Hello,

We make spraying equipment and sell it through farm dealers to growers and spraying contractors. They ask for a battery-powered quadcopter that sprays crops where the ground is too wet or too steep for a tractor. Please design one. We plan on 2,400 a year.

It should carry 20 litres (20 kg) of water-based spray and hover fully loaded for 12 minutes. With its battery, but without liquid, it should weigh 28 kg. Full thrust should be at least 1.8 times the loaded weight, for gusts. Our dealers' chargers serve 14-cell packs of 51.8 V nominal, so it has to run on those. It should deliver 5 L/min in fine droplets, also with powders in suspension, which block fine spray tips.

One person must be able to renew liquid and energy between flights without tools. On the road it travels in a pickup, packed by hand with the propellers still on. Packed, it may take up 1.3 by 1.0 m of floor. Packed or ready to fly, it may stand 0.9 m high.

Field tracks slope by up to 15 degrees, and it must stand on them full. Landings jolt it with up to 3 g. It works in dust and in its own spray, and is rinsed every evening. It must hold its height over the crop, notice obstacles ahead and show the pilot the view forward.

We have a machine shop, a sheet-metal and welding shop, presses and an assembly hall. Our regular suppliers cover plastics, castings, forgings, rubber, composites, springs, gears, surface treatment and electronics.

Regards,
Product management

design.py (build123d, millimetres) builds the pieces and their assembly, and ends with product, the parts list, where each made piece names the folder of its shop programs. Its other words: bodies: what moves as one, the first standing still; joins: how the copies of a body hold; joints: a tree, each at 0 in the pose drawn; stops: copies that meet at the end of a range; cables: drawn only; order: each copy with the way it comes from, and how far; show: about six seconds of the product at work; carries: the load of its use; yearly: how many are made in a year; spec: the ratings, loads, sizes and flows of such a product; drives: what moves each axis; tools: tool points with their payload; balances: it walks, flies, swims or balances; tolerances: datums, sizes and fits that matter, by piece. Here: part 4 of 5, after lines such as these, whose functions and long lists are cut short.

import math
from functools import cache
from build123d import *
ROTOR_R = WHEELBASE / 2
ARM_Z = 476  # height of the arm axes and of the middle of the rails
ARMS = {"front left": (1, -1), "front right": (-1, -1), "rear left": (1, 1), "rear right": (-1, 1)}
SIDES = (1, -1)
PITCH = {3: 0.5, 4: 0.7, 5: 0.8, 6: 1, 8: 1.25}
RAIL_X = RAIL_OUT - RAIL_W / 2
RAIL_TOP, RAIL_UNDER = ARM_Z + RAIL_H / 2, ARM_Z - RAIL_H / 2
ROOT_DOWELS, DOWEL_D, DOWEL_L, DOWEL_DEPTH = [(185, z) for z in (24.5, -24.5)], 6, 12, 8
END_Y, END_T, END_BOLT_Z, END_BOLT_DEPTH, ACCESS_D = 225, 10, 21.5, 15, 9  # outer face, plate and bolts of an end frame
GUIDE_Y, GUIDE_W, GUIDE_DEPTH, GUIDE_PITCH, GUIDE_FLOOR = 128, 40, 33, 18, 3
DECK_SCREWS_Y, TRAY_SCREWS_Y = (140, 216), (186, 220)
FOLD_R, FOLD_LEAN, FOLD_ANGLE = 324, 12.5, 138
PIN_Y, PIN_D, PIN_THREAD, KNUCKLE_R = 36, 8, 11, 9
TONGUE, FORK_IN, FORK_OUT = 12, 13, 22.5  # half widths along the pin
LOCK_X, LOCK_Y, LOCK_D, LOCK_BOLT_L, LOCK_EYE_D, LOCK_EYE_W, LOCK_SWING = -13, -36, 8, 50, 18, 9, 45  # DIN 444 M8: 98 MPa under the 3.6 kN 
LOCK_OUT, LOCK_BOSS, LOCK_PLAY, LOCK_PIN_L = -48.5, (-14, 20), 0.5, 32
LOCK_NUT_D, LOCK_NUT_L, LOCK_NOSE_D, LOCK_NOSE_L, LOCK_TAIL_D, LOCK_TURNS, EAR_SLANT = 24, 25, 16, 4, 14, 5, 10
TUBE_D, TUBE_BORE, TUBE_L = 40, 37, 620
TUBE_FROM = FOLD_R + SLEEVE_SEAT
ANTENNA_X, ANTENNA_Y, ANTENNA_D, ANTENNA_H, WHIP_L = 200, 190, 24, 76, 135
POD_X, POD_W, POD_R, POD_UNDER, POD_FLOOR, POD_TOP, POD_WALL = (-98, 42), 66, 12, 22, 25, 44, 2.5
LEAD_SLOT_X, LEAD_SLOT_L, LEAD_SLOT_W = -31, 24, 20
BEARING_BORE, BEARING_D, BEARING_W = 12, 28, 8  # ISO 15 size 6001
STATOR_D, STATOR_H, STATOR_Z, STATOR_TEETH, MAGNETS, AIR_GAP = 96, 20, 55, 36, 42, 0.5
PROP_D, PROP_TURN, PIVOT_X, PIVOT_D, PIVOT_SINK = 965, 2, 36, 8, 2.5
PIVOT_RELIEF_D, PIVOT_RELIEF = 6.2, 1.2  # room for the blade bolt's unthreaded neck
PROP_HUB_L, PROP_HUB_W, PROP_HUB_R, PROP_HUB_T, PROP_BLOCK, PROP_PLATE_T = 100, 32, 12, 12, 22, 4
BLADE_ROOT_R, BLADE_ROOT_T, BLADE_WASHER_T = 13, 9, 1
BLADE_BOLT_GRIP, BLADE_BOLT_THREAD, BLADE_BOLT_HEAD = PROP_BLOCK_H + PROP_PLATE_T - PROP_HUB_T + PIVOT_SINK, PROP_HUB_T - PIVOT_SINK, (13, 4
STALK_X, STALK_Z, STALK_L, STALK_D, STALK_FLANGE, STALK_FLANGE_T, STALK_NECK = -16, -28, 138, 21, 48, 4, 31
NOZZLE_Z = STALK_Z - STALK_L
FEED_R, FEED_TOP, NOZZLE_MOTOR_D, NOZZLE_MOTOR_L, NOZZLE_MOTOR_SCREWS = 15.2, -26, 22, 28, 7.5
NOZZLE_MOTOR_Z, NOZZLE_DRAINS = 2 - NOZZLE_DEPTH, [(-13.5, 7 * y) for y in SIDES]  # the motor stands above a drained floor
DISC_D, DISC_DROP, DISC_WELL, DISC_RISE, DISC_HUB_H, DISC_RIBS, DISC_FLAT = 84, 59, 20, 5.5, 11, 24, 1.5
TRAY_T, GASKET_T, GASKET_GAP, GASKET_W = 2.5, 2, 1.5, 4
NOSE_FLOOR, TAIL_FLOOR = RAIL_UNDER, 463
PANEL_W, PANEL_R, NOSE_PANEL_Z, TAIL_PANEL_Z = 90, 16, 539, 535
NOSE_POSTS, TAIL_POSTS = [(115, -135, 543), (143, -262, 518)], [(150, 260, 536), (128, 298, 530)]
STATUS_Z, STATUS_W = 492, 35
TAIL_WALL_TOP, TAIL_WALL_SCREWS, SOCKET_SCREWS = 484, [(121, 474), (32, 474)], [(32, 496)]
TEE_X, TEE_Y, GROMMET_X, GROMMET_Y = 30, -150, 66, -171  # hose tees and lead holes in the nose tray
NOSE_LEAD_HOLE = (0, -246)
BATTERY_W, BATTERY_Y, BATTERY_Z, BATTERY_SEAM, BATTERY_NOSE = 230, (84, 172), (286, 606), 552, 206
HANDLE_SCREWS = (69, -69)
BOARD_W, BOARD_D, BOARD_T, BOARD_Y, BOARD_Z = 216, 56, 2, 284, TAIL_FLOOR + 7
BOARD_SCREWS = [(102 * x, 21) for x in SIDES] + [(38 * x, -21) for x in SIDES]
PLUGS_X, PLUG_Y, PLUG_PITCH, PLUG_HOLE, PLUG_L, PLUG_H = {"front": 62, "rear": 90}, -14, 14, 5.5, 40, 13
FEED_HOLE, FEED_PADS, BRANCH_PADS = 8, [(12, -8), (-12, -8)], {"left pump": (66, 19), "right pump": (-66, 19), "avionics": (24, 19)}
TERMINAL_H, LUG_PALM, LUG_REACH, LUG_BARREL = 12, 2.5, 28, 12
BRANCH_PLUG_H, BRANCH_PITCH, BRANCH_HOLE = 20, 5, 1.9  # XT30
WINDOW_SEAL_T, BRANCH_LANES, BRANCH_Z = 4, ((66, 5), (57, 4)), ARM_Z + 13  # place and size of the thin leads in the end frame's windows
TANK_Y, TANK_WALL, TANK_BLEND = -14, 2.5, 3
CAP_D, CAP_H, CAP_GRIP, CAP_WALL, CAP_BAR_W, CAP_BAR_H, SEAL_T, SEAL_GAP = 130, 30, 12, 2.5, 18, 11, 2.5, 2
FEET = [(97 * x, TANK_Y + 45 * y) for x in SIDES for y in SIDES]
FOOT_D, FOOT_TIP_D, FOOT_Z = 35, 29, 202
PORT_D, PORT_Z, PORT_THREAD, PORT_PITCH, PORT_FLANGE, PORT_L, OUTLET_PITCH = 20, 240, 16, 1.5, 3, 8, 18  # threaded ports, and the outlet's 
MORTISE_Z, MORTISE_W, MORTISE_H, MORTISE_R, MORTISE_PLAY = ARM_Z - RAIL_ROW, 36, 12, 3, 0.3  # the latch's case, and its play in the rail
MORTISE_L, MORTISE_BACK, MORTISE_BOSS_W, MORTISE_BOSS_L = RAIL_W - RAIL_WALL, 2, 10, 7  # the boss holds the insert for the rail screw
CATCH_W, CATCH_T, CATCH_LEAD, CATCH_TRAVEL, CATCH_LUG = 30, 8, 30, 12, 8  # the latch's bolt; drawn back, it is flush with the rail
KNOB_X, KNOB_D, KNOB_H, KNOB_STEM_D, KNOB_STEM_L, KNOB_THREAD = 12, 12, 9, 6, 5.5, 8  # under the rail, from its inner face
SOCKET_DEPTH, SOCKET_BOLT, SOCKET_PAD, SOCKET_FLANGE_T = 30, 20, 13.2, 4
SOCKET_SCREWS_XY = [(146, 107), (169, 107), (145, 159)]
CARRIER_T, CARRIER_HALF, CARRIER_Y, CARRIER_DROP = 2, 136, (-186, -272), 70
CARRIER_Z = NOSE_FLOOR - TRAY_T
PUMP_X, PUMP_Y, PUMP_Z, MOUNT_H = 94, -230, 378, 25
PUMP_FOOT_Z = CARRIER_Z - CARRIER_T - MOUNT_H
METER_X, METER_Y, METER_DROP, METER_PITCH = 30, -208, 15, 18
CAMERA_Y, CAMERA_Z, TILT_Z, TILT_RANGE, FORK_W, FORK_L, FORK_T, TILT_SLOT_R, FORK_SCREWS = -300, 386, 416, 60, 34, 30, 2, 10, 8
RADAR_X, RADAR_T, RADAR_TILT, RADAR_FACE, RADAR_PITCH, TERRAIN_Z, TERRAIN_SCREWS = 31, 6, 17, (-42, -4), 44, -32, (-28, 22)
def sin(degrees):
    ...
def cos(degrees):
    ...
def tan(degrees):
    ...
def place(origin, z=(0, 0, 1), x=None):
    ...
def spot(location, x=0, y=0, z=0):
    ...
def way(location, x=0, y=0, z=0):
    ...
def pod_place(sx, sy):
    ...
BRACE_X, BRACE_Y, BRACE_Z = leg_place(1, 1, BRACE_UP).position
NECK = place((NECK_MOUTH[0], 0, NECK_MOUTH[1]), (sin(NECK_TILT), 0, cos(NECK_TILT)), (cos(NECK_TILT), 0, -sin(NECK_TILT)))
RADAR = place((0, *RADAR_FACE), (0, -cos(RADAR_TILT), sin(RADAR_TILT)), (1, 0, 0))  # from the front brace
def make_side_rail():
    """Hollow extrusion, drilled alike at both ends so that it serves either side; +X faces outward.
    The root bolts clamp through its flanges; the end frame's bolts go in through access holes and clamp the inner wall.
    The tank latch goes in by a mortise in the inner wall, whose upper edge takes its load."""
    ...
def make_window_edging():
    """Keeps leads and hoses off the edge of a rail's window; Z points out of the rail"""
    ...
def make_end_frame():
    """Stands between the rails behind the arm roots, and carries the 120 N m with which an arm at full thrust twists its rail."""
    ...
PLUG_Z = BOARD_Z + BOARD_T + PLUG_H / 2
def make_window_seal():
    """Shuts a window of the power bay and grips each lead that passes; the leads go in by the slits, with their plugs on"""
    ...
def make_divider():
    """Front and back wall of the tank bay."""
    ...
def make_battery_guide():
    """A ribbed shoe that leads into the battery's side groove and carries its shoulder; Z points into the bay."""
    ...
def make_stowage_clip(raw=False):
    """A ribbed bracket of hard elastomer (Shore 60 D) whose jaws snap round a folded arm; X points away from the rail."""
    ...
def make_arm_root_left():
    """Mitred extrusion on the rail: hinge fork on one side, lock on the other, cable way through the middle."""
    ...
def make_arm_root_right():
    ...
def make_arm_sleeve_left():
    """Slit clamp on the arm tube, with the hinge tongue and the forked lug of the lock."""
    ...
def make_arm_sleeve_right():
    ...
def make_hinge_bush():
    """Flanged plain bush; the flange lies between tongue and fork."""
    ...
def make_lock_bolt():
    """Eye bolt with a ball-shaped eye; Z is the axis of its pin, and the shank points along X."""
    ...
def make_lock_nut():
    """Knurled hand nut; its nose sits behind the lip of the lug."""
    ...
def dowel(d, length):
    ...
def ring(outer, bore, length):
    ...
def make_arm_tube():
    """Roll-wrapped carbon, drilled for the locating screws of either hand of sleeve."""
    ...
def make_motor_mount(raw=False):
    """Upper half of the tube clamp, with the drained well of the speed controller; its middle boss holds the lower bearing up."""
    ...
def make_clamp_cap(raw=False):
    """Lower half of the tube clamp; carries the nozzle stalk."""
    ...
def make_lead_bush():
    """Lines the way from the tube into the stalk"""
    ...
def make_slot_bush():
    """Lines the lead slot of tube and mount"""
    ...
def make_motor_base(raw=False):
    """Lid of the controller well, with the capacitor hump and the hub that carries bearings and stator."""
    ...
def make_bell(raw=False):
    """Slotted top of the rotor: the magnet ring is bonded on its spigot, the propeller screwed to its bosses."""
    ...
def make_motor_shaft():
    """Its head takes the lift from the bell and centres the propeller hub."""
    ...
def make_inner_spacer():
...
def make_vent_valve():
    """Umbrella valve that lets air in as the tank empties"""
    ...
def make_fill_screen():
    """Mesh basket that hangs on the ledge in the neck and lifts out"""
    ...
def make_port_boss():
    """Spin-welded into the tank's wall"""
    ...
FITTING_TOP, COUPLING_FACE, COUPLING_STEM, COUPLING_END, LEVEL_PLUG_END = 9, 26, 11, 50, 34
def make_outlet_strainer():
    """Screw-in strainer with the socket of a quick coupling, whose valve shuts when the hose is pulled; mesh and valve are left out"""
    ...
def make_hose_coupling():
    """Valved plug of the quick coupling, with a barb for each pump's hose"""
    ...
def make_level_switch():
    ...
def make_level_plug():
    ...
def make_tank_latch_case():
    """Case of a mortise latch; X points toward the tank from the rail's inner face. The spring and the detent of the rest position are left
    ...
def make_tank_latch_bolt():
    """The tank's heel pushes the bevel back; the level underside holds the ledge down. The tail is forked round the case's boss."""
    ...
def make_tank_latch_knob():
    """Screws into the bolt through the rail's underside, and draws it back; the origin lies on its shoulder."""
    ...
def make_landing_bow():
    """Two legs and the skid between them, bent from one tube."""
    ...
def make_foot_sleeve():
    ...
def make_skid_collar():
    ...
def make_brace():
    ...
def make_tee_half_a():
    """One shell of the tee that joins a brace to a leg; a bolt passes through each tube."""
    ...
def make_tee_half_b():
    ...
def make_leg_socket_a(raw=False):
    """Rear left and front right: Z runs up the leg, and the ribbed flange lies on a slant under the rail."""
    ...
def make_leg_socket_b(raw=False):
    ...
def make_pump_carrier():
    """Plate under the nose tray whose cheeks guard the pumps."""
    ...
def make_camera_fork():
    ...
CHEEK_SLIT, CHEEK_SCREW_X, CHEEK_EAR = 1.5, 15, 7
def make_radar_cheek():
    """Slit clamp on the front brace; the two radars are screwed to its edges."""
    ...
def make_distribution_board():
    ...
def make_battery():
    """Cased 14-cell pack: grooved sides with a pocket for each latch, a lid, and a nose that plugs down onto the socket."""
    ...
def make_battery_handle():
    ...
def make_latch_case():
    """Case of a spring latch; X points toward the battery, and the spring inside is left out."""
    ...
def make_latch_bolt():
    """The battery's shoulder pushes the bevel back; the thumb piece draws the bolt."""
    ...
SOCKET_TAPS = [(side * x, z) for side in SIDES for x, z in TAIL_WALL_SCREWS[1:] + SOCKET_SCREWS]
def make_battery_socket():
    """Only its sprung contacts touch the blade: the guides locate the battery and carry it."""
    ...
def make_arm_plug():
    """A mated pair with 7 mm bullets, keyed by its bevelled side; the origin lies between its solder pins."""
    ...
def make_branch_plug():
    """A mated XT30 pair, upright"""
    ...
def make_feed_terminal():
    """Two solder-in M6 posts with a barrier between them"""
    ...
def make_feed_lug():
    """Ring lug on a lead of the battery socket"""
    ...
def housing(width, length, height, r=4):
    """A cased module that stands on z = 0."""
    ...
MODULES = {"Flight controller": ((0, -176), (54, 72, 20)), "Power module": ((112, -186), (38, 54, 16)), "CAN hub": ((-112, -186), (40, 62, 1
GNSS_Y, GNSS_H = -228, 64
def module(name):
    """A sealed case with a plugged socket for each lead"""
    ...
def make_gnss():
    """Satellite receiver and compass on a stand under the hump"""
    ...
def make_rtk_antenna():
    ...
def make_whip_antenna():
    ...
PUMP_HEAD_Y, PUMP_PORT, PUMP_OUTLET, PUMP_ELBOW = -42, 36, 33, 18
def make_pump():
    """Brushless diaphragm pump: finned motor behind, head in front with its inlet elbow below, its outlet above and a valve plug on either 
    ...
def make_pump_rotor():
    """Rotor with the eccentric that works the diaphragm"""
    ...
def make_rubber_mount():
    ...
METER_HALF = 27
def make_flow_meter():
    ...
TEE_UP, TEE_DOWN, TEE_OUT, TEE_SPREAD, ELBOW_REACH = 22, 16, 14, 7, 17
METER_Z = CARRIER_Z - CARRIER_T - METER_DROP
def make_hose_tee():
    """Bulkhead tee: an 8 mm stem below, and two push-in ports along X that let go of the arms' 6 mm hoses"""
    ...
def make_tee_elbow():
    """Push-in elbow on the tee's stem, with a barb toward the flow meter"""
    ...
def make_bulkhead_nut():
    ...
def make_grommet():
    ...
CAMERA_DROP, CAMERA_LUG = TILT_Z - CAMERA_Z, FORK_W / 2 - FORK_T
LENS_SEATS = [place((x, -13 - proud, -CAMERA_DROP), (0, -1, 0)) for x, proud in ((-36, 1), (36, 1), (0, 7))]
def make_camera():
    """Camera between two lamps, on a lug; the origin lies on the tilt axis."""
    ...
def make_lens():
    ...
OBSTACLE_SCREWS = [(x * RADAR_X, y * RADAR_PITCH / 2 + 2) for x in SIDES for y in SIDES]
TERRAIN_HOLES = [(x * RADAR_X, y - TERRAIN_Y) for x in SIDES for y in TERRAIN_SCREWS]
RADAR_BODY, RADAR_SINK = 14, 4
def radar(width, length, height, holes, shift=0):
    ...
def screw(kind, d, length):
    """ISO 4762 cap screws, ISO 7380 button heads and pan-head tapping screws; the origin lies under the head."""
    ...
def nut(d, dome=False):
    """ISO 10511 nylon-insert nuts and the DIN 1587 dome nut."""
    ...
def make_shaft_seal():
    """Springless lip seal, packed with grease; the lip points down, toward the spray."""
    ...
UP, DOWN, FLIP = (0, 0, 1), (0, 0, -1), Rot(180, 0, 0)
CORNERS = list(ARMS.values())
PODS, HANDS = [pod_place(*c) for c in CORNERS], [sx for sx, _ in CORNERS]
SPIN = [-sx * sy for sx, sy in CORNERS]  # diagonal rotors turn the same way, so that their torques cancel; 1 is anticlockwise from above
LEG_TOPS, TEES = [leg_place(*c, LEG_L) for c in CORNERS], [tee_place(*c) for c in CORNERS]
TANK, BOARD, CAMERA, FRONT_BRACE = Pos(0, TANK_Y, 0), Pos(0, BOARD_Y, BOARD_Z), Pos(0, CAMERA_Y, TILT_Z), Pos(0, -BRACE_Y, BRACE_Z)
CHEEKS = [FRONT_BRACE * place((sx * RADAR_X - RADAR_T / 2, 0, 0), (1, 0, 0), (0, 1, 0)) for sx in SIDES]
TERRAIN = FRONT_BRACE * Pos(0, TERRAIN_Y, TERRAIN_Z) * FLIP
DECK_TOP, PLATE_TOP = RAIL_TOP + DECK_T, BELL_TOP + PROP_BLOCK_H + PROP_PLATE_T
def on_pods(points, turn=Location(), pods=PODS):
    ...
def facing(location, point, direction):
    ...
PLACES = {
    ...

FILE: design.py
    "Leg bolt": on_pods([(SOCKET_PAD + 0.07, 0, -SOCKET_BOLT)], Rot(0, 90, 0), LEG_TOPS),
    "Leg nut": on_pods([(-SOCKET_PAD - 0.07, 0, -SOCKET_BOLT)], Rot(0, -90, 0), LEG_TOPS),
    "Leg socket screw": [Pos(sx * x, sy * y, RAIL_UNDER - SOCKET_FLANGE_T) * FLIP for sx, sy in CORNERS for x, y in SOCKET_SCREWS_XY],
    **{name: [Location()] for name in ("Nose tray", "Nose cover", "Tail tray", "Tail cover", "Battery", "Battery handle", "Battery socket")},
    "Handle screw": [Pos(x, GUIDE_Y, BATTERY_Z[1] + 8) for x in HANDLE_SCREWS],
    "Nose gasket": [Pos(0, 0, NOSE_FLOOR), Pos(0, 0, NOSE_FLOOR + GASKET_T) * Rot(0, 180, 0)],
    "Tail gasket": [Pos(0, 0, TAIL_FLOOR), Pos(0, 0, TAIL_FLOOR + GASKET_T) * Rot(0, 180, 0)],
    "Nose tray screw": [Pos(sx * RAIL_X, -y, CARRIER_Z) * FLIP for sx in SIDES for y in TRAY_SCREWS_Y],
    "Tail tray screw": [place((sx * x, END_Y + TAIL_WALL_T, z), (0, 1, 0)) for x, z in TAIL_WALL_SCREWS[:1] for sx in SIDES],
    "Socket screw": [place((sx * x, END_Y + under, z), (0, 1, 0)) for (x, z), under in ((SOCKET_SCREWS[0], 0), (TAIL_WALL_SCREWS[1], TAIL_WALL_T)) for sx in SIDES],
    "Cover screw": [Pos(sx * x, y, z - TRAY_T) * FLIP for x, y, z in NOSE_POSTS + TAIL_POSTS for sx in SIDES],
    "Status lamp": [place((0, TAIL_PANEL_Y - (STATUS_Z - TAIL_FLOOR) / (TAIL_PANEL_Z - TAIL_FLOOR), STATUS_Z), (0, TAIL_PANEL_Z - TAIL_FLOOR, 1), (1, 0, 0))],
    "Distribution board": [BOARD],
    "Board screw": on_pods([(*p, BOARD_T) for p in BOARD_SCREWS], pods=[BOARD]),
    "Arm plug": [BOARD * Pos(sx * PLUGS_X["rear" if sy > 0 else "front"], PLUG_Y, BOARD_T) for sx, sy in CORNERS],
    "Branch plug": on_pods([(*p, BOARD_T) for p in BRANCH_PADS.values()], pods=[BOARD]),
    "Feed terminal": [BOARD * Pos(0, 0, BOARD_T)],
    "Feed lug": on_pods([(*p, BOARD_T + TERMINAL_H) for p in FEED_PADS], pods=[BOARD]),
    "Lug screw": on_pods([(*p, BOARD_T + TERMINAL_H + LUG_PALM) for p in FEED_PADS], pods=[BOARD]),
    "Deck": [Pos(0, 0, RAIL_TOP)],
    "Deck screw": [Pos(*p, DECK_TOP) for p in DECK_SCREWS],
    **{name: [Pos(*at, DECK_TOP)] for name, (at, _) in MODULES.items()},
    "Satellite receiver": [Pos(0, GNSS_Y, DECK_TOP)],
    "RTK antenna": [Pos(sx * ANTENNA_X, -ANTENNA_Y, RAIL_TOP) for sx in SIDES],
    "Whip antenna": [Pos(sx * ANTENNA_X, -ANTENNA_Y, RAIL_UNDER) * FLIP for sx in SIDES],
    "Tank": [TANK],
    "Tank foot": [Pos(x, y, FOOT_Z) * Rot(0, 0, 0 if y > TANK_Y else 180) for x, y in FEET],
    **{name: [TANK * NECK] for name in ("Filler neck", "Filler cap", "Fill screen")},
    "Cap seal": [TANK * NECK * Pos(0, 0, SEAL_GAP - SEAL_T)],
    "Vent valve": [TANK * NECK * Pos(0, 0, CAP_TOP + CAP_BAR_H)],
    "Port boss": [TANK * OUTLET, TANK * LEVEL_PORT],
    **{name: [TANK * OUTLET] for name in ("Outlet strainer", "Hose coupling")},
    **{name: [TANK * LEVEL_PORT] for name in ("Level switch", "Level plug")},
    "Pump carrier": [Pos(0, 0, CARRIER_Z)],
    "Rubber mount": [Pos(*p, CARRIER_Z - CARRIER_T) for p in PUMP_MOUNTS],
    "Mount nut": [Pos(*p, NOSE_FLOOR) for p in PUMP_MOUNTS],
    **{name: [Pos(sx * PUMP_X, PUMP_Y, PUMP_Z) for sx in SIDES] for name in ("Pump", "Pump rotor")},
    "Pump screw": [Pos(*p, PUMP_FOOT_Z - 3) * FLIP for p in PUMP_MOUNTS],
    "Flow meter": [Pos(sx * METER_X, METER_Y, CARRIER_Z - CARRIER_T) for sx in SIDES],
    "Meter screw": [Pos(*p, NOSE_FLOOR) for p in METER_SCREWS],
    "Hose tee": [Pos(sx * TEE_X, TEE_Y, NOSE_FLOOR) * Rot(0, 0, 90 - 90 * sx) for sx in SIDES],
    "Tee elbow": [Pos(sx * TEE_X, TEE_Y, NOSE_FLOOR) for sx in SIDES],
    "Bulkhead nut": [Pos(sx * TEE_X, TEE_Y, CARRIER_Z) * FLIP for sx in SIDES],
    "Grommet": [Pos(sx * GROMMET_X, GROMMET_Y, NOSE_FLOOR) for sx in SIDES] + [Pos(*NOSE_LEAD_HOLE, NOSE_FLOOR)],
    "Camera fork": [Pos(0, CAMERA_Y, CARRIER_Z)],
    "Fork bolt": [Pos(*p, NOSE_FLOOR) for p in FORK_BOLTS],
    "Fork nut": [Pos(*p, CARRIER_Z - FORK_T) * FLIP for p in FORK_BOLTS],
    "Camera": [CAMERA],
    "Lens": [CAMERA * seat for seat in LENS_SEATS],
    "Tilt bolt": [facing(CAMERA, (FORK_W / 2, 0, 0), (1, 0, 0))],
    "Tilt nut": [facing(CAMERA, (-FORK_W / 2, 0, 0), (-1, 0, 0))],
    "Tilt clamp screw": [facing(CAMERA, (FORK_W / 2, 0, TILT_SLOT_R), (1, 0, 0))],
    "Radar cheek": CHEEKS,
    "Cheek clamp screw": [facing(cheek, (CHEEK_SCREW_X, CHEEK_EAR, RADAR_T / 2), (0, 1, 0)) for cheek in CHEEKS],
    "Obstacle radar": [FRONT_BRACE * RADAR],
    "Terrain radar": [TERRAIN],
    "Radar screw": on_pods([(*p, RADAR_SINK) for p in OBSTACLE_SCREWS], pods=[FRONT_BRACE * RADAR]) + on_pods([(*p, RADAR_SINK) for p in TERRAIN_HOLES], pods=[TERRAIN]),
}

# Stainless A2-70. Every screw into metal, the blade bolts and the disc nuts are set with threadlocker
FASTENERS = {
    "Frame bolt": ("ISO4762", 5, 16), "Root bolt": ("ISO4762", 5, 50), "Divider screw": ("ISO7380", 4, 6), "Guide screw": ("ISO4762", 4, 8), "Clip screw": ("ISO7380", 4, 8), "Rail screw": ("ISO7380", 4, 10),
    "Sleeve clamp screw": ("ISO4762", 4, 16), "Sleeve locating screw": ("ISO7380", 4, 10), "Clamp screw": ("ISO4762", 4, 20), "Cap locating screw": ("ISO7380", 4, 10), "Base screw": ("ISO4762", 4, 30),
    "Lid screw": ("ISO7380", 4, 10), "Latch screw": ("ISO4762", 4, 8), "Lug screw": ("ISO4762", 6, 12),
    "Retainer screw": ("ISO4762", 5, 12), "Prop screw": ("ISO4762", 4, 35), "Stalk screw": ("ISO4762", 3, 10), "Nozzle screw": ("TAPPING", 2.9, 9.5), "Nozzle motor screw": ("ISO7380", 3, 8),
    "Tee bolt": ("ISO4762", 3, 30), "Leg bolt": ("ISO4762", 4, 35), "Leg socket screw": ("ISO7380", 4, 8), "Nose tray screw": ("ISO7380", 4, 8), "Tail tray screw": ("ISO4762", 4, 12),
    "Socket screw": ("ISO4762", 4, 20), "Handle screw": ("ISO4762", 4, 16), "Cover screw": ("TAPPING", 3.5, 13), "Board screw": ("TAPPING", 2.9, 9.5), "Deck screw": ("ISO7380", 4, 8), "Pump screw": ("ISO4762", 4, 8),
    "Meter screw": ("ISO4762", 3, 10), "Fork bolt": ("ISO7380", 4, 10), "Tilt bolt": ("ISO4762", 4, 40), "Tilt clamp screw": ("ISO4762", 3, 8), "Cheek clamp screw": ("ISO4762", 3, 14), "Radar screw": ("ISO4762", 3, 10),
}
NUTS = {"Hinge nut": 6, "Tee nut": 3, "Leg nut": 4, "Mount nut": 4, "Fork nut": 4, "Tilt nut": 4}


def copies(name, piece=None):
    if piece is None:
        piece = nut(NUTS[name]) if name in NUTS else screw(*FASTENERS[name])
    return [at * piece for at in PLACES[name]]


if __name__ == "__main__":
    assembly = Compound(children=[
        *copies("Side rail", make_side_rail()),  # Side rail
        *copies("End frame", make_end_frame()),  # End frame
        *copies("Arm root left", make_arm_root_left()),  # Arm root left
        *copies("Arm root right", make_arm_root_right()),  # Arm root right
        *copies("Arm sleeve left", make_arm_sleeve_left()),  # Arm sleeve left
        *copies("Arm sleeve right", make_arm_sleeve_right()),  # Arm sleeve right
        *copies("Frame bolt"),  # Frame bolt
        *copies("Root bolt"),  # Root bolt
        *copies("Root dowel", dowel(DOWEL_D, DOWEL_L)),  # Root dowel
        *copies("Rail screw"),  # Rail screw
        *copies("Tank latch case", make_tank_latch_case()),  # Tank latch case
        *copies("Tank latch bolt", make_tank_latch_bolt()),  # Tank latch bolt
        *copies("Tank latch knob", make_tank_latch_knob()),  # Tank latch knob
        *copies("Window edging", make_window_edging()),  # Window edging
        *copies("Window seal", make_window_seal()),  # Window seal
        *copies("Divider", make_divider()),  # Divider
        *copies("Divider screw"),  # Divider screw
        *copies("Battery guide", make_battery_guide()),  # Battery guide
        *copies("Guide screw"),  # Guide screw
        *copies("Latch case", make_latch_case()),  # Latch case
        *copies("Latch bolt", make_latch_bolt()),  # Latch bolt
        *copies("Latch screw"),  # Latch screw
        *copies("Stowage clip", make_stowage_clip()),  # Stowage clip
        *copies("Clip screw"),  # Clip screw
        *copies("Hinge bush", make_hinge_bush()),  # Hinge bush
        *copies("Hinge pin", shoulder_screw(PIN_D, 2 * FORK_OUT, 6, PIN_THREAD, (13, 5.5))),  # Hinge pin
        *copies("Hinge nut"),  # Hinge nut
        *copies("Lock bolt", make_lock_bolt()),  # Lock bolt
        *copies("Lock nut", make_lock_nut()),  # Lock nut
        *copies("Lock pin", dowel(LOCK_D, LOCK_PIN_L)),  # Lock pin
        *copies("Sleeve clamp screw"),  # Sleeve clamp screw
        *copies("Sleeve locating screw"),  # Sleeve locating screw
        *copies("Arm tube", make_arm_tube()),  # Arm tube
        *copies("Motor mount", make_motor_mount()),  # Motor mount
        *copies("Clamp cap", make_clamp_cap()),  # Clamp cap
        *copies("Motor base", make_motor_base()),  # Motor base
        *copies("Speed controller", make_speed_controller()),  # Speed controller
        *copies("Stator", make_stator()),  # Stator
        *copies("Phase plug", make_phase_plug()),  # Phase plug
        *copies("Arm lamp", make_arm_lamp()),  # Arm lamp
        *copies("Lead bush", make_lead_bush()),  # Lead bush
        *copies("Slot bush", make_slot_bush()),  # Slot bush
        *copies("Magnet ring", make_magnet_ring()),  # Magnet ring
        *copies("Bell", make_bell()),  # Bell
        *copies("Motor shaft", make_motor_shaft()),  # Motor shaft
        *copies("Clamp screw"),  # Clamp screw
        *copies("Cap locating screw"),  # Cap locating screw
        *copies("Base screw"),  # Base screw
        *copies("Lid screw"),  # Lid screw
        *copies("Bearing outer ring", ring(BEARING_D, 17.7, BEARING_W)),  # Bearing outer ring
        *copies("Bearing inner ring", ring(17.1, BEARING_BORE, BEARING_W)),  # Bearing inner ring
        *copies("Outer spacer", make_outer_spacer()),  # Outer spacer
        *copies("Inner spacer", make_inner_spacer()),  # Inner spacer
        *copies("Retainer", make_retainer()),  # Retainer
        *copies("Retainer screw"),  # Retainer screw
        *copies("Prop hub", make_prop_hub()),  # Prop hub
        *copies("Prop plate", make_prop_plate()),  # Prop plate
        *copies("Prop screw"),  # Prop screw
        *copies("Blade bolt", make_blade_bolt()),  # Blade bolt
        *copies("Blade washer", ring(24, PIVOT_D + 0.1, BLADE_WASHER_T)),  # Blade washer
        *copies("Wave washer", ring(16, 8.4, 0.5)),  # Wave washer
        *copies("Blade CCW", make_blade_ccw()),  # Blade CCW
        *copies("Blade CW", make_blade_cw()),  # Blade CW
        *copies("Stalk", make_stalk()),  # Stalk
        *copies("Stalk screw"),  # Stalk screw
        *copies("Nozzle housing", make_nozzle_housing()),  # Nozzle housing
        *copies("Nozzle screw"),  # Nozzle screw
        *copies("Nozzle motor", make_nozzle_motor()),  # Nozzle motor
        *copies("Nozzle rotor", make_nozzle_rotor()),  # Nozzle rotor
        *copies("Nozzle motor screw"),  # Nozzle motor screw
        *copies("Shaft seal", make_shaft_seal()),  # Shaft seal
        *copies("Check valve", make_check_valve()),  # Check valve
        *copies("Spray disc", make_spray_disc()),  # Spray disc
        *copies("Disc nut", nut(4, dome=True)),  # Disc nut
        *copies("Landing bow", make_landing_bow()),  # Landing bow
        *copies("Foot sleeve", make_foot_sleeve()),  # Foot sleeve
        *copies("Skid collar", make_skid_collar()),  # Skid collar
        *copies("Brace", make_brace()),  # Brace
        *copies("Tee half A", make_tee_half_a()),  # Tee half A
        *copies("Tee half B", make_tee_half_b()),  # Tee half B
        *copies("Tee bolt"),  # Tee bolt
        *copies("Tee nut"),  # Tee nut
        *copies("Leg socket A", make_leg_socket_a()),  # Leg socket A
        *copies("Leg socket B", make_leg_socket_b()),  # Leg socket B
        *copies("Leg bolt"),  # Leg bolt
        *copies("Leg nut"),  # Leg nut
        *copies("Leg socket screw"),  # Leg socket screw
        *copies("Nose tray", make_nose_tray()),  # Nose tray
        *copies("Nose cover", make_nose_cover()),  # Nose cover
        *copies("Tail tray", make_tail_tray()),  # Tail tray
        *copies("Tail cover", make_tail_cover()),  # Tail cover
        *copies("Battery", make_battery()),  # Battery
        *copies("Battery handle", make_battery_handle()),  # Battery handle
        *copies("Battery socket", make_battery_socket()),  # Battery socket
        *copies("Handle screw"),  # Handle screw
        *copies("Nose gasket", make_nose_gasket()),  # Nose gasket
        *copies("Tail gasket", make_tail_gasket()),  # Tail gasket
        *copies("Nose tray screw"),  # Nose tray screw
        *copies("Tail tray screw"),  # Tail tray screw
        *copies("Socket screw"),  # Socket screw
        *copies("Cover screw"),  # Cover screw
        *copies("Status lamp", housing(STATUS_W, STATUS_W, 5, 6)),  # Status lamp
        *copies("Distribution board", make_distribution_board()),  # Distribution board
        *copies("Board screw"),  # Board screw
        *copies("Arm plug", make_arm_plug()),  # Arm plug
        *copies("Branch plug", make_branch_plug()),  # Branch plug
        *copies("Feed terminal", make_feed_terminal()),  # Feed terminal
        *copies("Feed lug", make_feed_lug()),  # Feed lug
        *copies("Lug screw"),  # Lug screw
        *copies("Deck", make_deck()),  # Deck
        *copies("Deck screw"),  # Deck screw
        *copies("Flight controller", module("Flight controller")),  # Flight controller
        *copies("Power module", module("Power module")),  # Power module
        *copies("CAN hub", module("CAN hub")),  # CAN hub
        *copies("Radio", module("Radio")),  # Radio
        *copies("Satellite receiver", make_gnss()),  # Satellite receiver
        *copies("RTK antenna", make_rtk_antenna()),  # RTK antenna
        *copies("Whip antenna", make_whip_antenna()),  # Whip antenna
        *copies("Tank", make_tank()),  # Tank
        *copies("Tank foot", make_tank_foot()),  # Tank foot
        *copies("Filler neck", make_filler_neck()),  # Filler neck
        *copies("Filler cap", make_filler_cap()),  # Filler cap
        *copies("Fill screen", make_fill_screen()),  # Fill screen
        *copies("Cap seal", make_cap_seal()),  # Cap seal
        *copies("Vent valve", make_vent_valve()),  # Vent valve
        *copies("Port boss", make_port_boss()),  # Port boss
        *copies("Outlet strainer", make_outlet_strainer()),  # Outlet strainer
        *copies("Hose coupling", make_hose_coupling()),  # Hose coupling
        *copies("Level switch", make_level_switch()),  # Level switch
        *copies("Level plug", make_level_plug()),  # Level plug
        *copies("Pump carrier", make_pump_carrier()),  # Pump carrier
        *copies("Rubber mount", make_rubber_mount()),  # Rubber mount
        *copies("Mount nut"),  # Mount nut
        *copies("Pump", make_pump()),  # Pump
        *copies("Pump rotor", make_pump_rotor()),  # Pump rotor
        *copies("Pump screw"),  # Pump screw
        *copies("Flow meter", make_flow_meter()),  # Flow meter
        *copies("Meter screw"),  # Meter screw
        *copies("Hose tee", make_hose_tee()),  # Hose tee
        *copies("Tee elbow", make_tee_elbow()),  # Tee elbow
        *copies("Bulkhead nut", make_bulkhead_nut()),  # Bulkhead nut
        *copies("Grommet", make_grommet()),  # Grommet
        *copies("Camera fork", make_camera_fork()),  # Camera fork
        *copies("Fork bolt"),  # Fork bolt
        *copies("Fork nut"),  # Fork nut
        *copies("Camera", make_camera()),  # Camera
        *copies("Lens", make_lens()),  # Lens
        *copies("Tilt bolt"),  # Tilt bolt
        *copies("Tilt nut"),  # Tilt nut
        *copies("Tilt clamp screw"),  # Tilt clamp screw
        *copies("Radar cheek", make_radar_cheek()),  # Radar cheek
        *copies("Cheek clamp screw"),  # Cheek clamp screw
        *copies("Obstacle radar", radar(80, 74, RADAR_BODY, OBSTACLE_SCREWS, 2)),  # Obstacle radar
        *copies("Terrain radar", radar(76, 64, 20, TERRAIN_HOLES)),  # Terrain radar
        *copies("Radar screw"),  # Radar screw
    ])


# ---------------------------------------------------------------- Cables and hoses
# Rails
#   51.8 V: battery, through its switch and protection, the 500 A blade socket and two 35 mm2 leads on bolted lugs, to the distribution board; 115 A in a loaded hover, 425 A with all four motors at their peak
#   12 V 5 A and 5 V 5 A: power module, on the board's fused avionics branch
# Loads
#   lift motor, 28 A in a hover and 105 A peak: a three-pole plug on its speed controller, which hangs on the board by a 150 A plug and two 6 mm2 leads; CAN from the flight controller
#   nozzle motor, 0.8 A, and arm lamp, 12 V 0.2 A: switched outputs of that speed controller
#   pump, 1.3 A: fused branch of the board, by an XT30 plug, to its own controller; speed signal from the flight controller
#   flow meters, satellite receiver and RTK antennas, 5 V: inputs of the flight controller; level switch, 5 V: passed on to it by the power module
#   radars and status lamp, 12 V: ports of the CAN hub
#   radio, 12 V: its own lead from the power module, and a data lead to the flight controller; it feeds the camera and the whip antennas
#   each pump and the avionics branch have a 3 A fuse; the battery's protection board guards the rest, and the arm leads have no fuse of their own, as usual in flight
#   stop: the battery's switch cuts every rail, and the radio's stop command disarms the speed controllers
# The other hose ends sit on barbs under ear clamps, and a braided sleeve guards the bundle from rail to tube; neither is drawn
RED, WIRE, HOSE = "red rubber", "black rubber", "#2a2a2c rubber"
BEND = 3.1  # bend radius in diameters
cables = []


def lay(d, finish, *runs):
    """A cable along straight runs with round corners; each run is a body and its points."""
    marks = [(body, Vector(p)) for body, *points in runs for p in points]
    through = []
    for k, (body, here) in enumerate(marks):
        back, on = ((marks[n + 1][1] - marks[n][1]).normalized() for n in (max(k - 1, 0), min(k, len(marks) - 2)))
        reach = BEND * d * tan(back.get_angle(on) / 2)
        through += [[body, here - back * reach, back], [body, here + on * reach, on]] if reach > 0.2 else [[body, here, on]]
    cables.append({"d": d, "finish": finish, "through": through})


def in_frame(sx, *points):
    return ["frame", *((sx * x, y, z) for x, y, z in points)]


def in_pod(arm, *points):
    return [f"{arm} arm", *(spot(pod_place(*ARMS[arm]), *p) for p in points)]


def along_arm(arm, d, finish, start, lane, phase, end):
    """From the body, across the fold in a lane (toward the pin, up), and through the tube to the pod.
    In the tube it lies in a loose coil, which gives the 95 mm that the fold draws out."""
    sx, sy = ARMS[arm]
    y, z = -sx * sy * lane[0], lane[1]
    x0, y0, _ = start[-1]
    diagonal = lane[0] * math.sqrt(2)
    joining = (abs(y0) + diagonal, y0) if abs(y0 - start[-2][1]) < abs(x0 - start[-2][0]) else (x0, sy * (x0 - diagonal))
    fold = [(FOLD_R - ROTOR_R + side * FOLD_SPAN, y, z) for side in (-1, 1)]
    count = 6 * COIL_TURNS
    coil = [(COIL_X[0] + (COIL_X[1] - COIL_X[0]) * k / count, -sx * sy * COIL_R * cos(phase + 60 * k), COIL_R * sin(phase + 60 * k)) for k in range(count + 1)]
    lay(d, finish, [*in_frame(sx, *start[:-1], (*joining, ARM_Z + z)), in_pod(arm, fold[0])[1]], in_pod(arm, fold[1], (COIL_X[0] - 25, y, z), *coil, (COIL_X[1] + 30, y, z), *((a, -sx * sy * b, c) for a, b, c in end)))


FOLD_SPAN, COIL_X, COIL_R, COIL_TURNS = 40, (-495, -135), 13, 4
PAD_Z, PLUG_END, LOW_Z, HIGH_Z, OVER_DECK = BOARD_Z + BOARD_T, BOARD_Y + PLUG_Y + 5 - PLUG_L, ARM_Z - 12, ARM_Z + 12, DECK_TOP + 8
TEE_Z, PUMP_BACK, FEED_Z = NOSE_FLOOR + TEE_UP, PUMP_Y + 37, PAD_Z + TERMINAL_H + LUG_BARREL / 2
VALVE_TOP, FC_SIDE = NOZZLE_Z + FEED_TOP + VALVE_H, MODULES["Flight controller"][1][0] / 2
DOWN_STALK = [(STALK_X + 3.5, 0, -4), (STALK_X + 3.5, 0, -146), (STALK_X + FEED_R, 0, -166), (STALK_X + FEED_R, 0, VALVE_TOP)]

for (x, y), finish in zip(FEED_PADS, (RED, WIRE)):
    lay(10, finish, in_frame(1, (x, END_Y - END_T, FEED_Z), (x, BOARD_Y + y - LUG_REACH, FEED_Z)))


def from_branch(branch, lane):
    """Up from a branch plug of the board, and down to its hole in the window seal."""
    x, y = BRANCH_PADS[branch]
    return [(abs(x), BOARD_Y + y, PAD_Z + BRANCH_PLUG_H), (abs(x), BOARD_Y + y, 510), (lane, 262, 510), (lane, 238, BRANCH_Z)]

for arm, (sx, sy) in ARMS.items():
    for side, finish in zip(SIDES, (RED, WIRE) if sx > 0 else (WIRE, RED)):
        x = PLUGS_X[arm.split()[0]] + side * PLUG_PITCH / 2
        if sy < 0:
            y, lane = 188 + 4 * side, RAIL_X + 2 + 4.5 * side
            start = [(x, PLUG_END, PLUG_Z), (x, 215, PLUG_Z), (x, y, LOW_Z), (lane, y, LOW_Z), (lane, 120, LOW_Z), (lane, -100, ARM_Z + 5), (lane, -150, 0)]
        else:
            start = [(x, PLUG_END, PLUG_Z), (x, 215, PLUG_Z), (x, 182 + 4.5 * side, ARM_Z + 5), (150, 182 + 4.5 * side, 0)]
        lane = -6.5 * side * sy
        along_arm(arm, 5.5, finish, start, (lane, 5), 0 if lane > 0 else 150, [(LEAD_SLOT_X, 0.8 * lane, 5), (LEAD_SLOT_X, 0.8 * lane, POD_FLOOR)])
    y = -184 if sy < 0 else -178
    start = [(FC_SIDE, y, OVER_DECK), (54, y, OVER_DECK), (54, y, HIGH_Z), *([(150, y, 0)] if sy < 0 else [(156, y, HIGH_Z), (156, 100, 0)])]
    along_arm(arm, 3, WIRE, start, (9, 12), 70, [(-70, 0, 12), (-38, 0, 12), (-38, 0, POD_FLOOR)])
    y, entry = TEE_Y + sy * TEE_SPREAD, -176 + 7 * sy
    start = [(TEE_X + TEE_OUT, y, TEE_Z), (88 - 4 * sy, y, TEE_Z), (112, entry, TEE_Z), *([(150, entry, 0)] if sy < 0 else [(147, entry, TEE_Z), (147, 100, 0)])]
    along_arm(arm, 6, HOSE, start, (0, -4), 260, DOWN_STALK)
    for x, y in PHASES:
        lay(4, WIRE, in_pod(arm, (x, y, PHASE_PLUG_TOP), (x, y, STATOR_Z - 3)))
    lay(3.5, WIRE, in_pod(arm, (-23, 4, POD_FLOOR), (-23, 4, 12), (-19, 4.8, -12), (-19, 4.8, -32), (-19, 2.5, -55), (-19, 2.5, NOZZLE_Z + NOZZLE_MOTOR_Z + NOZZLE_MOTOR_L)))
    lay(2.5, WIRE, in_pod(arm, (-22, -4.6, POD_FLOOR), (-22, -4.6, 8), (TUBE_FROM + TUBE_L - ROTOR_R, -4.6, 8)))

for sx, side in zip(SIDES, ("left", "right")):
    gx, gy, head = GROMMET_X, GROMMET_Y, PUMP_Y + PUMP_HEAD_Y
    x = BRANCH_LANES[0][0]
    lay(5, WIRE, in_frame(sx, *from_branch(f"{side} pump", x), (x, 187, BRANCH_Z), (149, 187, HIGH_Z), (149, gy, HIGH_Z), (gx + 2.5, gy, HIGH_Z), (gx + 2.5, gy, PUMP_Z + 10), (PUMP_X - 10, PUMP_BACK, PUMP_Z + 10)))
    lay(2.5, WIRE, in_frame(sx, (FC_SIDE, gy + 2, OVER_DECK + 6), (gx - 2.8, gy + 2, OVER_DECK + 6), (gx - 2.8, gy + 2, PUMP_Z), (PUMP_X - 14, PUMP_BACK, PUMP_Z)))
    lay(2.5, WIRE, in_frame(sx, (FC_SIDE, gy - 2, OVER_DECK + 2), (gx - 2.8, gy - 2, OVER_DECK + 2), (gx - 2.8, gy - 2, METER_Z), (56, METER_Y, METER_Z), (METER_X + 14, METER_Y, METER_Z)))
    for z, turn, end in ((RAIL_TOP - 9, HIGH_Z + 1, [(58, -196, HIGH_Z + 1), (58, -196, OVER_DECK + 6), (FC_SIDE, -196, OVER_DECK + 6)]),
                         (RAIL_UNDER + 9, LOW_Z - 1, [(68, -191, LOW_Z - 1), (68, -191, OVER_DECK + 8), (68, -262, OVER_DECK), (35, -262, OVER_DECK)])):
        lay(2.5, WIRE, in_frame(sx, (ANTENNA_X, -ANTENNA_Y, z), (ANTENNA_X, -ANTENNA_Y, turn), (172, -195, turn), *end))
    outlet = spot(TANK * OUTLET, OUTLET_PITCH / 2, 0, COUPLING_END)
    lay(12, HOSE, in_frame(sx, outlet, (outlet.X, -142, outlet.Z), (72, -142, PUMP_Z - PUMP_PORT), (PUMP_X, -210, PUMP_Z - PUMP_PORT), (PUMP_X, head + PUMP_ELBOW, PUMP_Z - PUMP_PORT)))
    lay(8, HOSE, in_frame(sx, (PUMP_X, head, PUMP_Z + PUMP_OUTLET), (PUMP_X, head, METER_Z + 17), (METER_X, head, METER_Z), (METER_X, METER_Y - METER_HALF, METER_Z)))
    lay(8, HOSE, in_frame(sx, (METER_X, METER_Y + METER_HALF, METER_Z), (TEE_X, TEE_Y - ELBOW_REACH, METER_Z)))

x = BRANCH_LANES[1][0]
ALONG_RAIL = [(x, 180, BRANCH_Z), (143, 180, HIGH_Z), (143, -166, HIGH_Z), (71.5, -166, HIGH_Z), (71.5, -166, OVER_DECK)]
lay(4, WIRE, in_frame(1, *from_branch("avionics", x), *ALONG_RAIL, (93, -166, OVER_DECK)))
lay(3, WIRE, in_frame(-1, (0, TAIL_PANEL_Y - 0.4, STATUS_Z), (0, 308, STATUS_Z), (x, 262, BRANCH_Z), *ALONG_RAIL, (92, -166, OVER_DECK)))
for d, points in ((4, [(93, -204, OVER_DECK), (FC_SIDE, -204, OVER_DECK)]), (4, [(-FC_SIDE, -204, OVER_DECK), (-92, -204, OVER_DECK)]),
                  (4, [(102, -213, DECK_TOP + 4), (102, -244, DECK_TOP + 4), (-102, -244, DECK_TOP + 4), (-102, -217, DECK_TOP + 4)]),
                  (3, [(112, -213, OVER_DECK), (112, -270, OVER_DECK), (35, -270, OVER_DECK)]),
                  (2.5, [(12, -212, OVER_DECK + 4), (12, GNSS_Y, OVER_DECK + 4), (12, GNSS_Y, DECK_TOP + GNSS_H)]), (3, [(-18, -212, OVER_DECK + 2), (-18, -248, OVER_DECK + 2)])):
    lay(d, WIRE, in_frame(1, *points))


def under_nose(x, y, dx, dy, z):
    """Over the edge of the deck and down through the lead hole."""
    hx, hy = NOSE_LEAD_HOLE[0] + dx, NOSE_LEAD_HOLE[1] + dy
    return [(x, y, OVER_DECK), (x, y, z), (hx, hy, z), (hx, hy, CARRIER_Z - 6)]


radar_back = spot(FRONT_BRACE * RADAR, -2.4, 26)
switch, under_switch = (spot(TANK * LEVEL_PORT, z=LEVEL_PLUG_END + drop) for drop in (0, 9))
lay(3, WIRE, in_frame(1, (-112, -217, OVER_DECK), *under_nose(-112, -250, -2.4, -2.4, 490), (-2.4, -252, radar_back.Z - 8), radar_back))
lay(3, WIRE, in_frame(1, (-122, -217, OVER_DECK), *under_nose(-122, -244, -2.4, 2.4, 482), (-2.4, -226, 280), (-2.4, -226, BRACE_Z + TERRAIN_Z)))
lay(2.5, WIRE, in_frame(1, (122, -213, OVER_DECK), *under_nose(122, -244, 2.4, 2.4, 482), (2.4, -243, 424), (2.4, -112, 424), (2.4, -112, 310), (switch.X, -112, 270), (switch.X, -112, under_switch.Z), under_switch, switch))
lay(3, WIRE, in_frame(1, (35, -278, OVER_DECK), *under_nose(96, -278, 2.4, -2.4, 490), (8, -244, 352)), ["camera", (8, CAMERA_Y + 34, CAMERA_Z - 6), (8, CAMERA_Y + 13, CAMERA_Z - 6)])


# ---------------------------------------------------------------- The product
def every(name):
    return [f"{name}-{k + 1}" for k in range(len(PLACES[name]))]


def share(name, k, parts=4):
    """The copies of a piece that belong to arm k."""
    each = len(PLACES[name]) // parts
    return every(name)[k * each:(k + 1) * each]


def of_arm(k, *names):
    return [copy for name in names for copy in share(name, k)]


def handed(names, kinds, k, each=1):
    """The copies on arm k of a piece that comes in two hands."""
    before = kinds[:k].count(kinds[k])
    return every(names[kinds[k] < 0])[before * each:(before + 1) * each]


def fold_piece(name, k):
    return handed((f"{name} left", f"{name} right"), HANDS, k)[0]


def blades_of(k):
    return handed(("Blade CCW", "Blade CW"), SPIN, k, 2)


def socket_of(k):
    return handed(("Leg socket B", "Leg socket A"), SPIN, k)[0]


def location_of(copy):
    name, _, number = copy.rpartition("-")
    return PLACES[name][int(number) - 1]


def put(what, side, travel):
    return [{"put": [what] if isinstance(what, str) else list(what), "from": tuple(side), "travel": travel}]


def fit(what, travel=None, axis=UP):
    """Steps that bring copies in along their own axis; those that point the same way go in together."""
    ways = {}
    for copy in every(what) if isinstance(what, str) else what:
        ways.setdefault(tuple(round(v, 5) + 0.0 for v in way(location_of(copy), *axis)), []).append(copy)
    return [step for side, some in ways.items() for step in put(some, side, travel or FASTENERS.get(some[0].rpartition("-")[0], (0, 0, 10))[2] + 2)]


def group(name, *steps):
    return [{"group": name, "steps": sum(steps, [])}]


def first(*what):
    return [{"put": list(what)}]


def made(material, finish, **more):
    return dict(material=material, finish=finish, **more)


def bought(name, finish, grams, **more):
    return dict(bought=name, finish=finish, grams=grams, **more)


def thread(male, d, start, end, pitch=None):
    return {"male": male, "d": d, "pitch": pitch or PITCH[d], "from": start, "to": end}


ANODISED, NYLON, DIE_CAST, SHEET = ("aluminium 6061-T6", "#2b2b2d anodised aluminium"), ("PA6-GF30", "#1f1f20 plastic"), ("aluminium A380", "#303032 paint"), ("aluminium 5052-H32", "#242426 paint")
MADE = {
    **{name: made(*ANODISED) for name in ("Side rail", "Arm root left", "Arm root right", "Brace", "Landing bow")},
    **{name: made("aluminium 7075-T6", ANODISED[1]) for name in ("Arm sleeve left", "Arm sleeve right")},
    **{name: made(*SHEET) for name in ("Divider", "Pump carrier", "Camera fork", "Deck")},
    **{name: made(SHEET[0], ANODISED[1]) for name in ("End frame", "Radar cheek", "Prop plate")},
    **{name: made(*DIE_CAST) for name in ("Motor mount", "Clamp cap", "Motor base", "Bell")},
    **{name: made(*NYLON) for name in ("Battery guide", "Stalk", "Nozzle housing", "Tee half A", "Tee half B", "Leg socket A", "Leg socket B", "Nose tray", "Tail tray")},
    **{name: made("aluminium 6061-T6", "aluminium") for name in ("Inner spacer", "Outer spacer")},
    "Motor shaft": made("stainless steel 303", "stainless steel"),
    **{name: made("ASA", "#f2ea3a plastic") for name in ("Nose cover", "Tail cover")},
    **{name: made("rubber EPDM", "black rubber") for name in ("Nose gasket", "Tail gasket", "Window seal", "Cap seal", "Skid collar")},
    "Stowage clip": made("TPU", NYLON[1]),
    "Spray disc": made("acetal (POM)", NYLON[1]),
    "Lock nut": made("aluminium 7075-T6", ANODISED[1], threads=[thread(False, LOCK_D, (0, 0, 0), (0, 0, LOCK_NUT_L))]),
    "Retainer": made("stainless steel 304", "stainless steel"),
    "Prop hub": made(*ANODISED, threads=[thread(False, 6, (side * PIVOT_X, 0, 0), (side * PIVOT_X, 0, PROP_HUB_T - PIVOT_SINK - PIVOT_RELIEF)) for side in SIDES]),
    "Blade bolt": made("bolt steel 23MnB4", "zinc steel", threads=[thread(True, 6, (0, 0, -BLADE_BOLT_GRIP), (0, 0, -BLADE_BOLT_GRIP - BLADE_BOLT_THREAD))]),
    "Distribution board": made("FR4", "green"),
    "Tank": made("HDPE", "#d6d6d6 plastic"),
    "Filler neck": made("HDPE", "#d6d6d6 plastic"),
    "Tank foot": made("HDPE", NYLON[1]),
    "Filler cap": made("PP", "#2c2c2c plastic"),
}
BLACK = "#1f1f20 plastic"
BATTERY = "lithium battery pack 14S 51.8 V 28 Ah, 450 A peak, with protection board, thermistor and switch"
MOTOR = "frameless outrunner motor 9620, 100 rpm/V, 51.8 V, 5400 W peak input"
PUMP = "brushless pump motor 44 to 60 V 60 W with controller and diaphragm head, 5 L/min"
NOZZLE_MOTOR = "potted brushless motor 2228, 44 to 60 V 40 W, with controller, IP67"
LATCH = "spring latch with bevelled 10 mm bolt, thumb slide and rest position"
TANK_LATCH = "mortise spring latch with bevelled 30 mm bolt, 12 mm throw, rest position, M4 insert and screw-in knob"
FPV = "FPV camera with two LED lamps 12 V 6 W"
BOUGHT = {
    **{name: {"bought": f"{kind} {'' if kind == 'TAPPING' else 'M'}{d}x{length}", "finish": "stainless steel"} for name, (kind, d, length) in FASTENERS.items()},
    **{name: {"bought": f"ISO10511 M{d}", "finish": "stainless steel"} for name, d in NUTS.items()},
    **{name: bought("ball bearing 6001-2RS C3, 12 x 28 x 8", "steel", grams, material="bearing steel 100Cr6") for name, grams in (("Bearing outer ring", 15), ("Bearing inner ring", 6))},
    "Wave washer": {"bought": "DIN137 M8", "finish": "stainless steel"},
    "Disc nut": {"bought": "DIN1587 M4", "finish": "stainless steel"},
    "Shaft seal": bought("rotary shaft lip seal 5 x 9 x 2, FKM, for 10 m/s", "black rubber", 0.2, material="rubber FKM"),
    "Root dowel": {"bought": f"ISO2338 {DOWEL_D}x{DOWEL_L}", "finish": "stainless steel"},
    "Lock pin": {"bought": f"ISO2338 {LOCK_D}x{LOCK_PIN_L}", "finish": "stainless steel"},
    "Lock bolt": bought("eye bolt DIN 444 LB M8 x 50, A4-70, with polyamide locking patch", "stainless steel", 26, material="stainless steel 316", threads=[thread(True, LOCK_D, (LOCK_EYE_D * 0.75, 0, 0), (LOCK_BOLT_L, 0, 0))]),
    "Latch case": bought(LATCH, BLACK, 14, material="PA6-GF30"),
    "Latch bolt": bought(LATCH, BLACK, 10, material="acetal (POM)"),
    "Tank latch case": bought(TANK_LATCH, BLACK, 12, material="PA6-GF30", threads=[thread(False, 4, (-MORTISE_L, 0, 0), (MORTISE_BOSS_L - MORTISE_L, 0, 0))]),
    "Tank latch bolt": bought(TANK_LATCH, BLACK, 11, material="acetal (POM)", threads=[thread(False, 4, (-KNOB_X, 0, -MORTISE_H / 2), (-KNOB_X, 0, CATCH_T / 2))]),
    "Tank latch knob": bought(TANK_LATCH, ANODISED[1], 3, material=ANODISED[0], threads=[thread(True, 4, (0, 0, 0), (0, 0, -KNOB_THREAD))]),
    "Window edging": bought("self-adhesive rubber edging, cut to length", "black rubber", 1, material="rubber EPDM"),
    "Hinge pin": bought("shoulder screw ISO 7379 8 x 45, M6", "stainless steel", 24, material="stainless steel 304", threads=[thread(True, 6, (0, 0, -2 * FORK_OUT), (0, 0, -2 * FORK_OUT - PIN_THREAD))]),
    # Carbon tubes and blades come from a composites shop, made to these sizes
    "Arm tube": bought("roll-wrapped carbon fibre tube 40 x 37 x 620, drilled to order", "#39393b plastic", 172, material="carbon fibre"),
    "Hinge bush": bought("flanged polymer plain bush 8 x 10 x 10, flange 15 x 1", "#4a4a4c plastic", 1, material="acetal (POM)"),
    "Blade washer": bought("PTFE thrust washer 8 x 24 x 1", "white plastic", 1, material="PTFE"),
    "Blade CCW": bought("carbon-nylon folding propeller blade 38 in, anticlockwise", "#3b3b3d plastic", 125),
    "Blade CW": bought("carbon-nylon folding propeller blade 38 in, clockwise", "#3b3b3d plastic", 125),
    "Stator": bought(MOTOR, "copper", 640),
    "Magnet ring": bought(MOTOR, DIE_CAST[1], 225),
    "Phase plug": bought(MOTOR, "black rubber", 12),
    "Speed controller": bought("potted FOC speed controller 14S, 80 A, 120 A peak, with switched nozzle and lamp outputs", BLACK, 120),
    "Arm lamp": bought("LED navigation lamp 12 V 2 W for 40 mm tube", "#3a3a3c plastic", 28),
    "Nozzle motor": bought(NOZZLE_MOTOR, "aluminium", 42, threads=[thread(False, 3, (0, side * NOZZLE_MOTOR_SCREWS, 0), (0, side * NOZZLE_MOTOR_SCREWS, 5)) for side in SIDES]),
    "Nozzle rotor": bought(NOZZLE_MOTOR, "stainless steel", 16, threads=[thread(True, 4, (0, 0, DISC_SEAT - DISC_HUB_H + 1), (0, 0, DISC_SEAT - DISC_HUB_H - 4.5))]),
    "Check valve": bought("check valve, M5 with thread sealant, barb for 6 mm hose, opens at 0.3 bar", "stainless steel", 4, material="stainless steel 316", threads=[thread(True, 5, (0, 0, 0), (0, 0, -VALVE_THREAD))]),
    "Foot sleeve": bought("NBR foam sleeve 36 x 180 for 20 mm tube", "#1a1a1a rubber", 22, material="foam"),
    "Battery": bought(BATTERY, "#bdbdba plastic", 8950, threads=[thread(False, 4, (x, GUIDE_Y, BATTERY_Z[1]), (x, GUIDE_Y, BATTERY_Z[1] - 10)) for x in HANDLE_SCREWS]),
    "Battery handle": bought(BATTERY, BLACK, 50),
    "Battery socket": bought("blade battery socket 60 V, 250 A, 500 A peak, with sprung contacts and precharge contact", BLACK, 180, threads=[thread(False, 4, (x, END_Y - END_T, z), (x, END_Y - END_T - 12, z)) for x, z in SOCKET_TAPS]),
    "Arm plug": bought("sealed two-pole plug and socket with 7 mm bullets, 150 A", "#e0a800 plastic", 28),
    "Branch plug": bought("XT30 plug and socket 15 A", "#e0a800 plastic", 2),
    "Feed terminal": bought("two-pole solder-in terminal M6, 250 A, 500 A peak", "brass", 36, threads=[thread(False, 6, (*p, TERMINAL_H), (*p, 1)) for p in FEED_PADS]),
    "Feed lug": bought("tinned tubular cable lug 35 mm2, M6", "tin", 10, material="copper"),
    "Status lamp": bought("LED status lamp 12 V 0.5 W", "#4a4a4c plastic", 10),
    "Flight controller": bought("agricultural flight controller 5 V 5 W with gyroscopes, barometer and RTK receiver, IP67", "#33363c paint", 90),
    "Power module": bought("power module 60 V in, 12 V 5 A and 5 V 5 A out, potted, IP67", "#33363c paint", 45),
    "CAN hub": bought("CAN hub 12 V, six ports, IP67", BLACK, 35),
    "Radio": bought("2.4 GHz control and video radio 12 V 4 W, IP67", BLACK, 45),
    "Satellite receiver": bought("GNSS receiver and compass 5 V on a stand, IP67", BLACK, 50),
    "RTK antenna": bought("helical RTK antenna", "#29292a plastic", 25, threads=[thread(True, 6, (0, 0, 0), (0, 0, -9))]),
    "Whip antenna": bought("whip antenna 2.4 GHz", BLACK, 12, threads=[thread(True, 6, (0, 0, 0), (0, 0, -9))]),
    "Fill screen": bought("filler basket 100 mm, 50 mesh", "white plastic", 28, material="PP"),
    "Vent valve": bought("umbrella vent valve 8 mm", "black rubber", 1, material="silicone"),
    "Port boss": bought("spin-weld tank boss M16 x 1.5", "#d6d6d6 plastic", 2, material="HDPE", threads=[thread(False, PORT_THREAD, (0, 0, PORT_FLANGE), (0, 0, -PORT_L), PORT_PITCH)]),
    "Outlet strainer": bought("tank outlet M16 x 1.5 with 80 mesh strainer and self-closing quick coupling socket", BLACK, 18, material="PP", threads=[thread(True, PORT_THREAD, (0, 0, PORT_FLANGE), (0, 0, -PORT_L), PORT_PITCH)]),
    "Hose coupling": bought("self-closing quick coupling plug, two barbs for 12 x 9 hose", BLACK, 9, material="PP"),
    "Level switch": bought("liquid level switch 5 V, M16 x 1.5, with M8 socket", "white plastic", 8, material="PP",
                           threads=[thread(True, PORT_THREAD, (0, 0, PORT_FLANGE), (0, 0, -PORT_L), PORT_PITCH), thread(True, 8, (0, 0, FITTING_TOP), (0, 0, FITTING_TOP + 8), 1)]),
    "Level plug": bought("keyed M8 sensor plug, IP67", BLACK, 4, threads=[thread(False, 8, (0, 0, FITTING_TOP), (0, 0, FITTING_TOP + 9), 1)]),
    "Rubber mount": bought("rubber vibration mount 12 x 25, M4 stud and socket", "black rubber", 6, threads=[thread(True, 4, (0, 0, 0), (0, 0, 10)), thread(False, 4, (0, 0, -MOUNT_H), (0, 0, 7 - MOUNT_H))]),
    "Pump": bought(PUMP, "#232324 plastic", 300),
    "Pump rotor": bought(PUMP, "steel", 90),
    "Flow meter": bought("turbine flow meter 5 V, 0.3 to 6 L/min", "#2c2c2c plastic", 30, threads=[thread(False, 3, (side * METER_PITCH / 2, 0, 0), (side * METER_PITCH / 2, 0, -7)) for side in SIDES]),
    "Hose tee": bought("bulkhead tee M12 x 1, 8 mm stem to two 6 mm push-in ports", BLACK, 10, material="acetal (POM)", threads=[thread(True, 12, (0, 0, 0), (0, 0, -9), 1)]),
    "Bulkhead nut": bought("bulkhead nut M12 x 1", BLACK, 1, material="acetal (POM)", threads=[thread(False, 12, (0, 0, 0), (0, 0, 5), 1)]),
    "Tee elbow": bought("push-in elbow 8 mm, barb for 8 x 5.5 hose", BLACK, 3, material="acetal (POM)"),
    "Grommet": bought("rubber grommet for a 16 mm hole, bore 11", "black rubber", 1, material="rubber EPDM"),
    "Slot bush": bought("rubber cable bush for a 24 x 20 slot", "black rubber", 1, material="rubber EPDM"),
    "Lead bush": bought("rubber cable bush for a 20 mm hole", "black rubber", 2, material="rubber EPDM"),
    "Camera": bought(FPV, "#202021 plastic", 107, threads=[thread(False, 3, (CAMERA_LUG, 0, TILT_SLOT_R), (CAMERA_LUG - 9, 0, TILT_SLOT_R))]),
    "Lens": bought(FPV, "#b4b4b4 plastic", 1),
    "Obstacle radar": bought("77 GHz obstacle radar 12 V 2.5 W, CAN", "#2a2a2b plastic", 90),
    "Terrain radar": bought("24 GHz terrain radar 12 V 1.5 W, CAN", "#2a2a2b plastic", 85),
}

ARM_PIECES = ("Hinge bush", "Sleeve clamp screw", "Sleeve locating screw", "Arm tube", "Motor mount", "Clamp cap", "Clamp screw", "Cap locating screw", "Motor base", "Base screw", "Lid screw", "Speed controller", "Stator",
              "Phase plug", "Slot bush", "Bearing outer ring", "Outer spacer", "Arm lamp", "Lead bush", "Stalk", "Stalk screw", "Nozzle housing", "Nozzle screw", "Nozzle motor", "Nozzle motor screw", "Shaft seal", "Check valve")
ROTOR_PIECES = ("Magnet ring", "Bell", "Motor shaft", "Bearing inner ring", "Inner spacer", "Retainer", "Retainer screw", "Prop hub", "Prop plate", "Prop screw", "Blade bolt", "Blade washer", "Wave washer")
BLADE_SWING, RUN_TURNS = 93.5, 7
ROTOR_CLEAR, ROTOR_STOWED = 85, 36  # the rear blades point outward until the front arms have passed over them
bodies = {"frame": ["Side rail-1"], "camera": ["Camera-1", "Tilt clamp screw-1", *every("Lens")], "cap": ["Filler cap-1", "Cap seal-1", "Vent valve-1"]}
joins, joints, stops, drives, arm_steps, prop_steps, stowed, unlocked = [], [], [], [], [], [], [], []
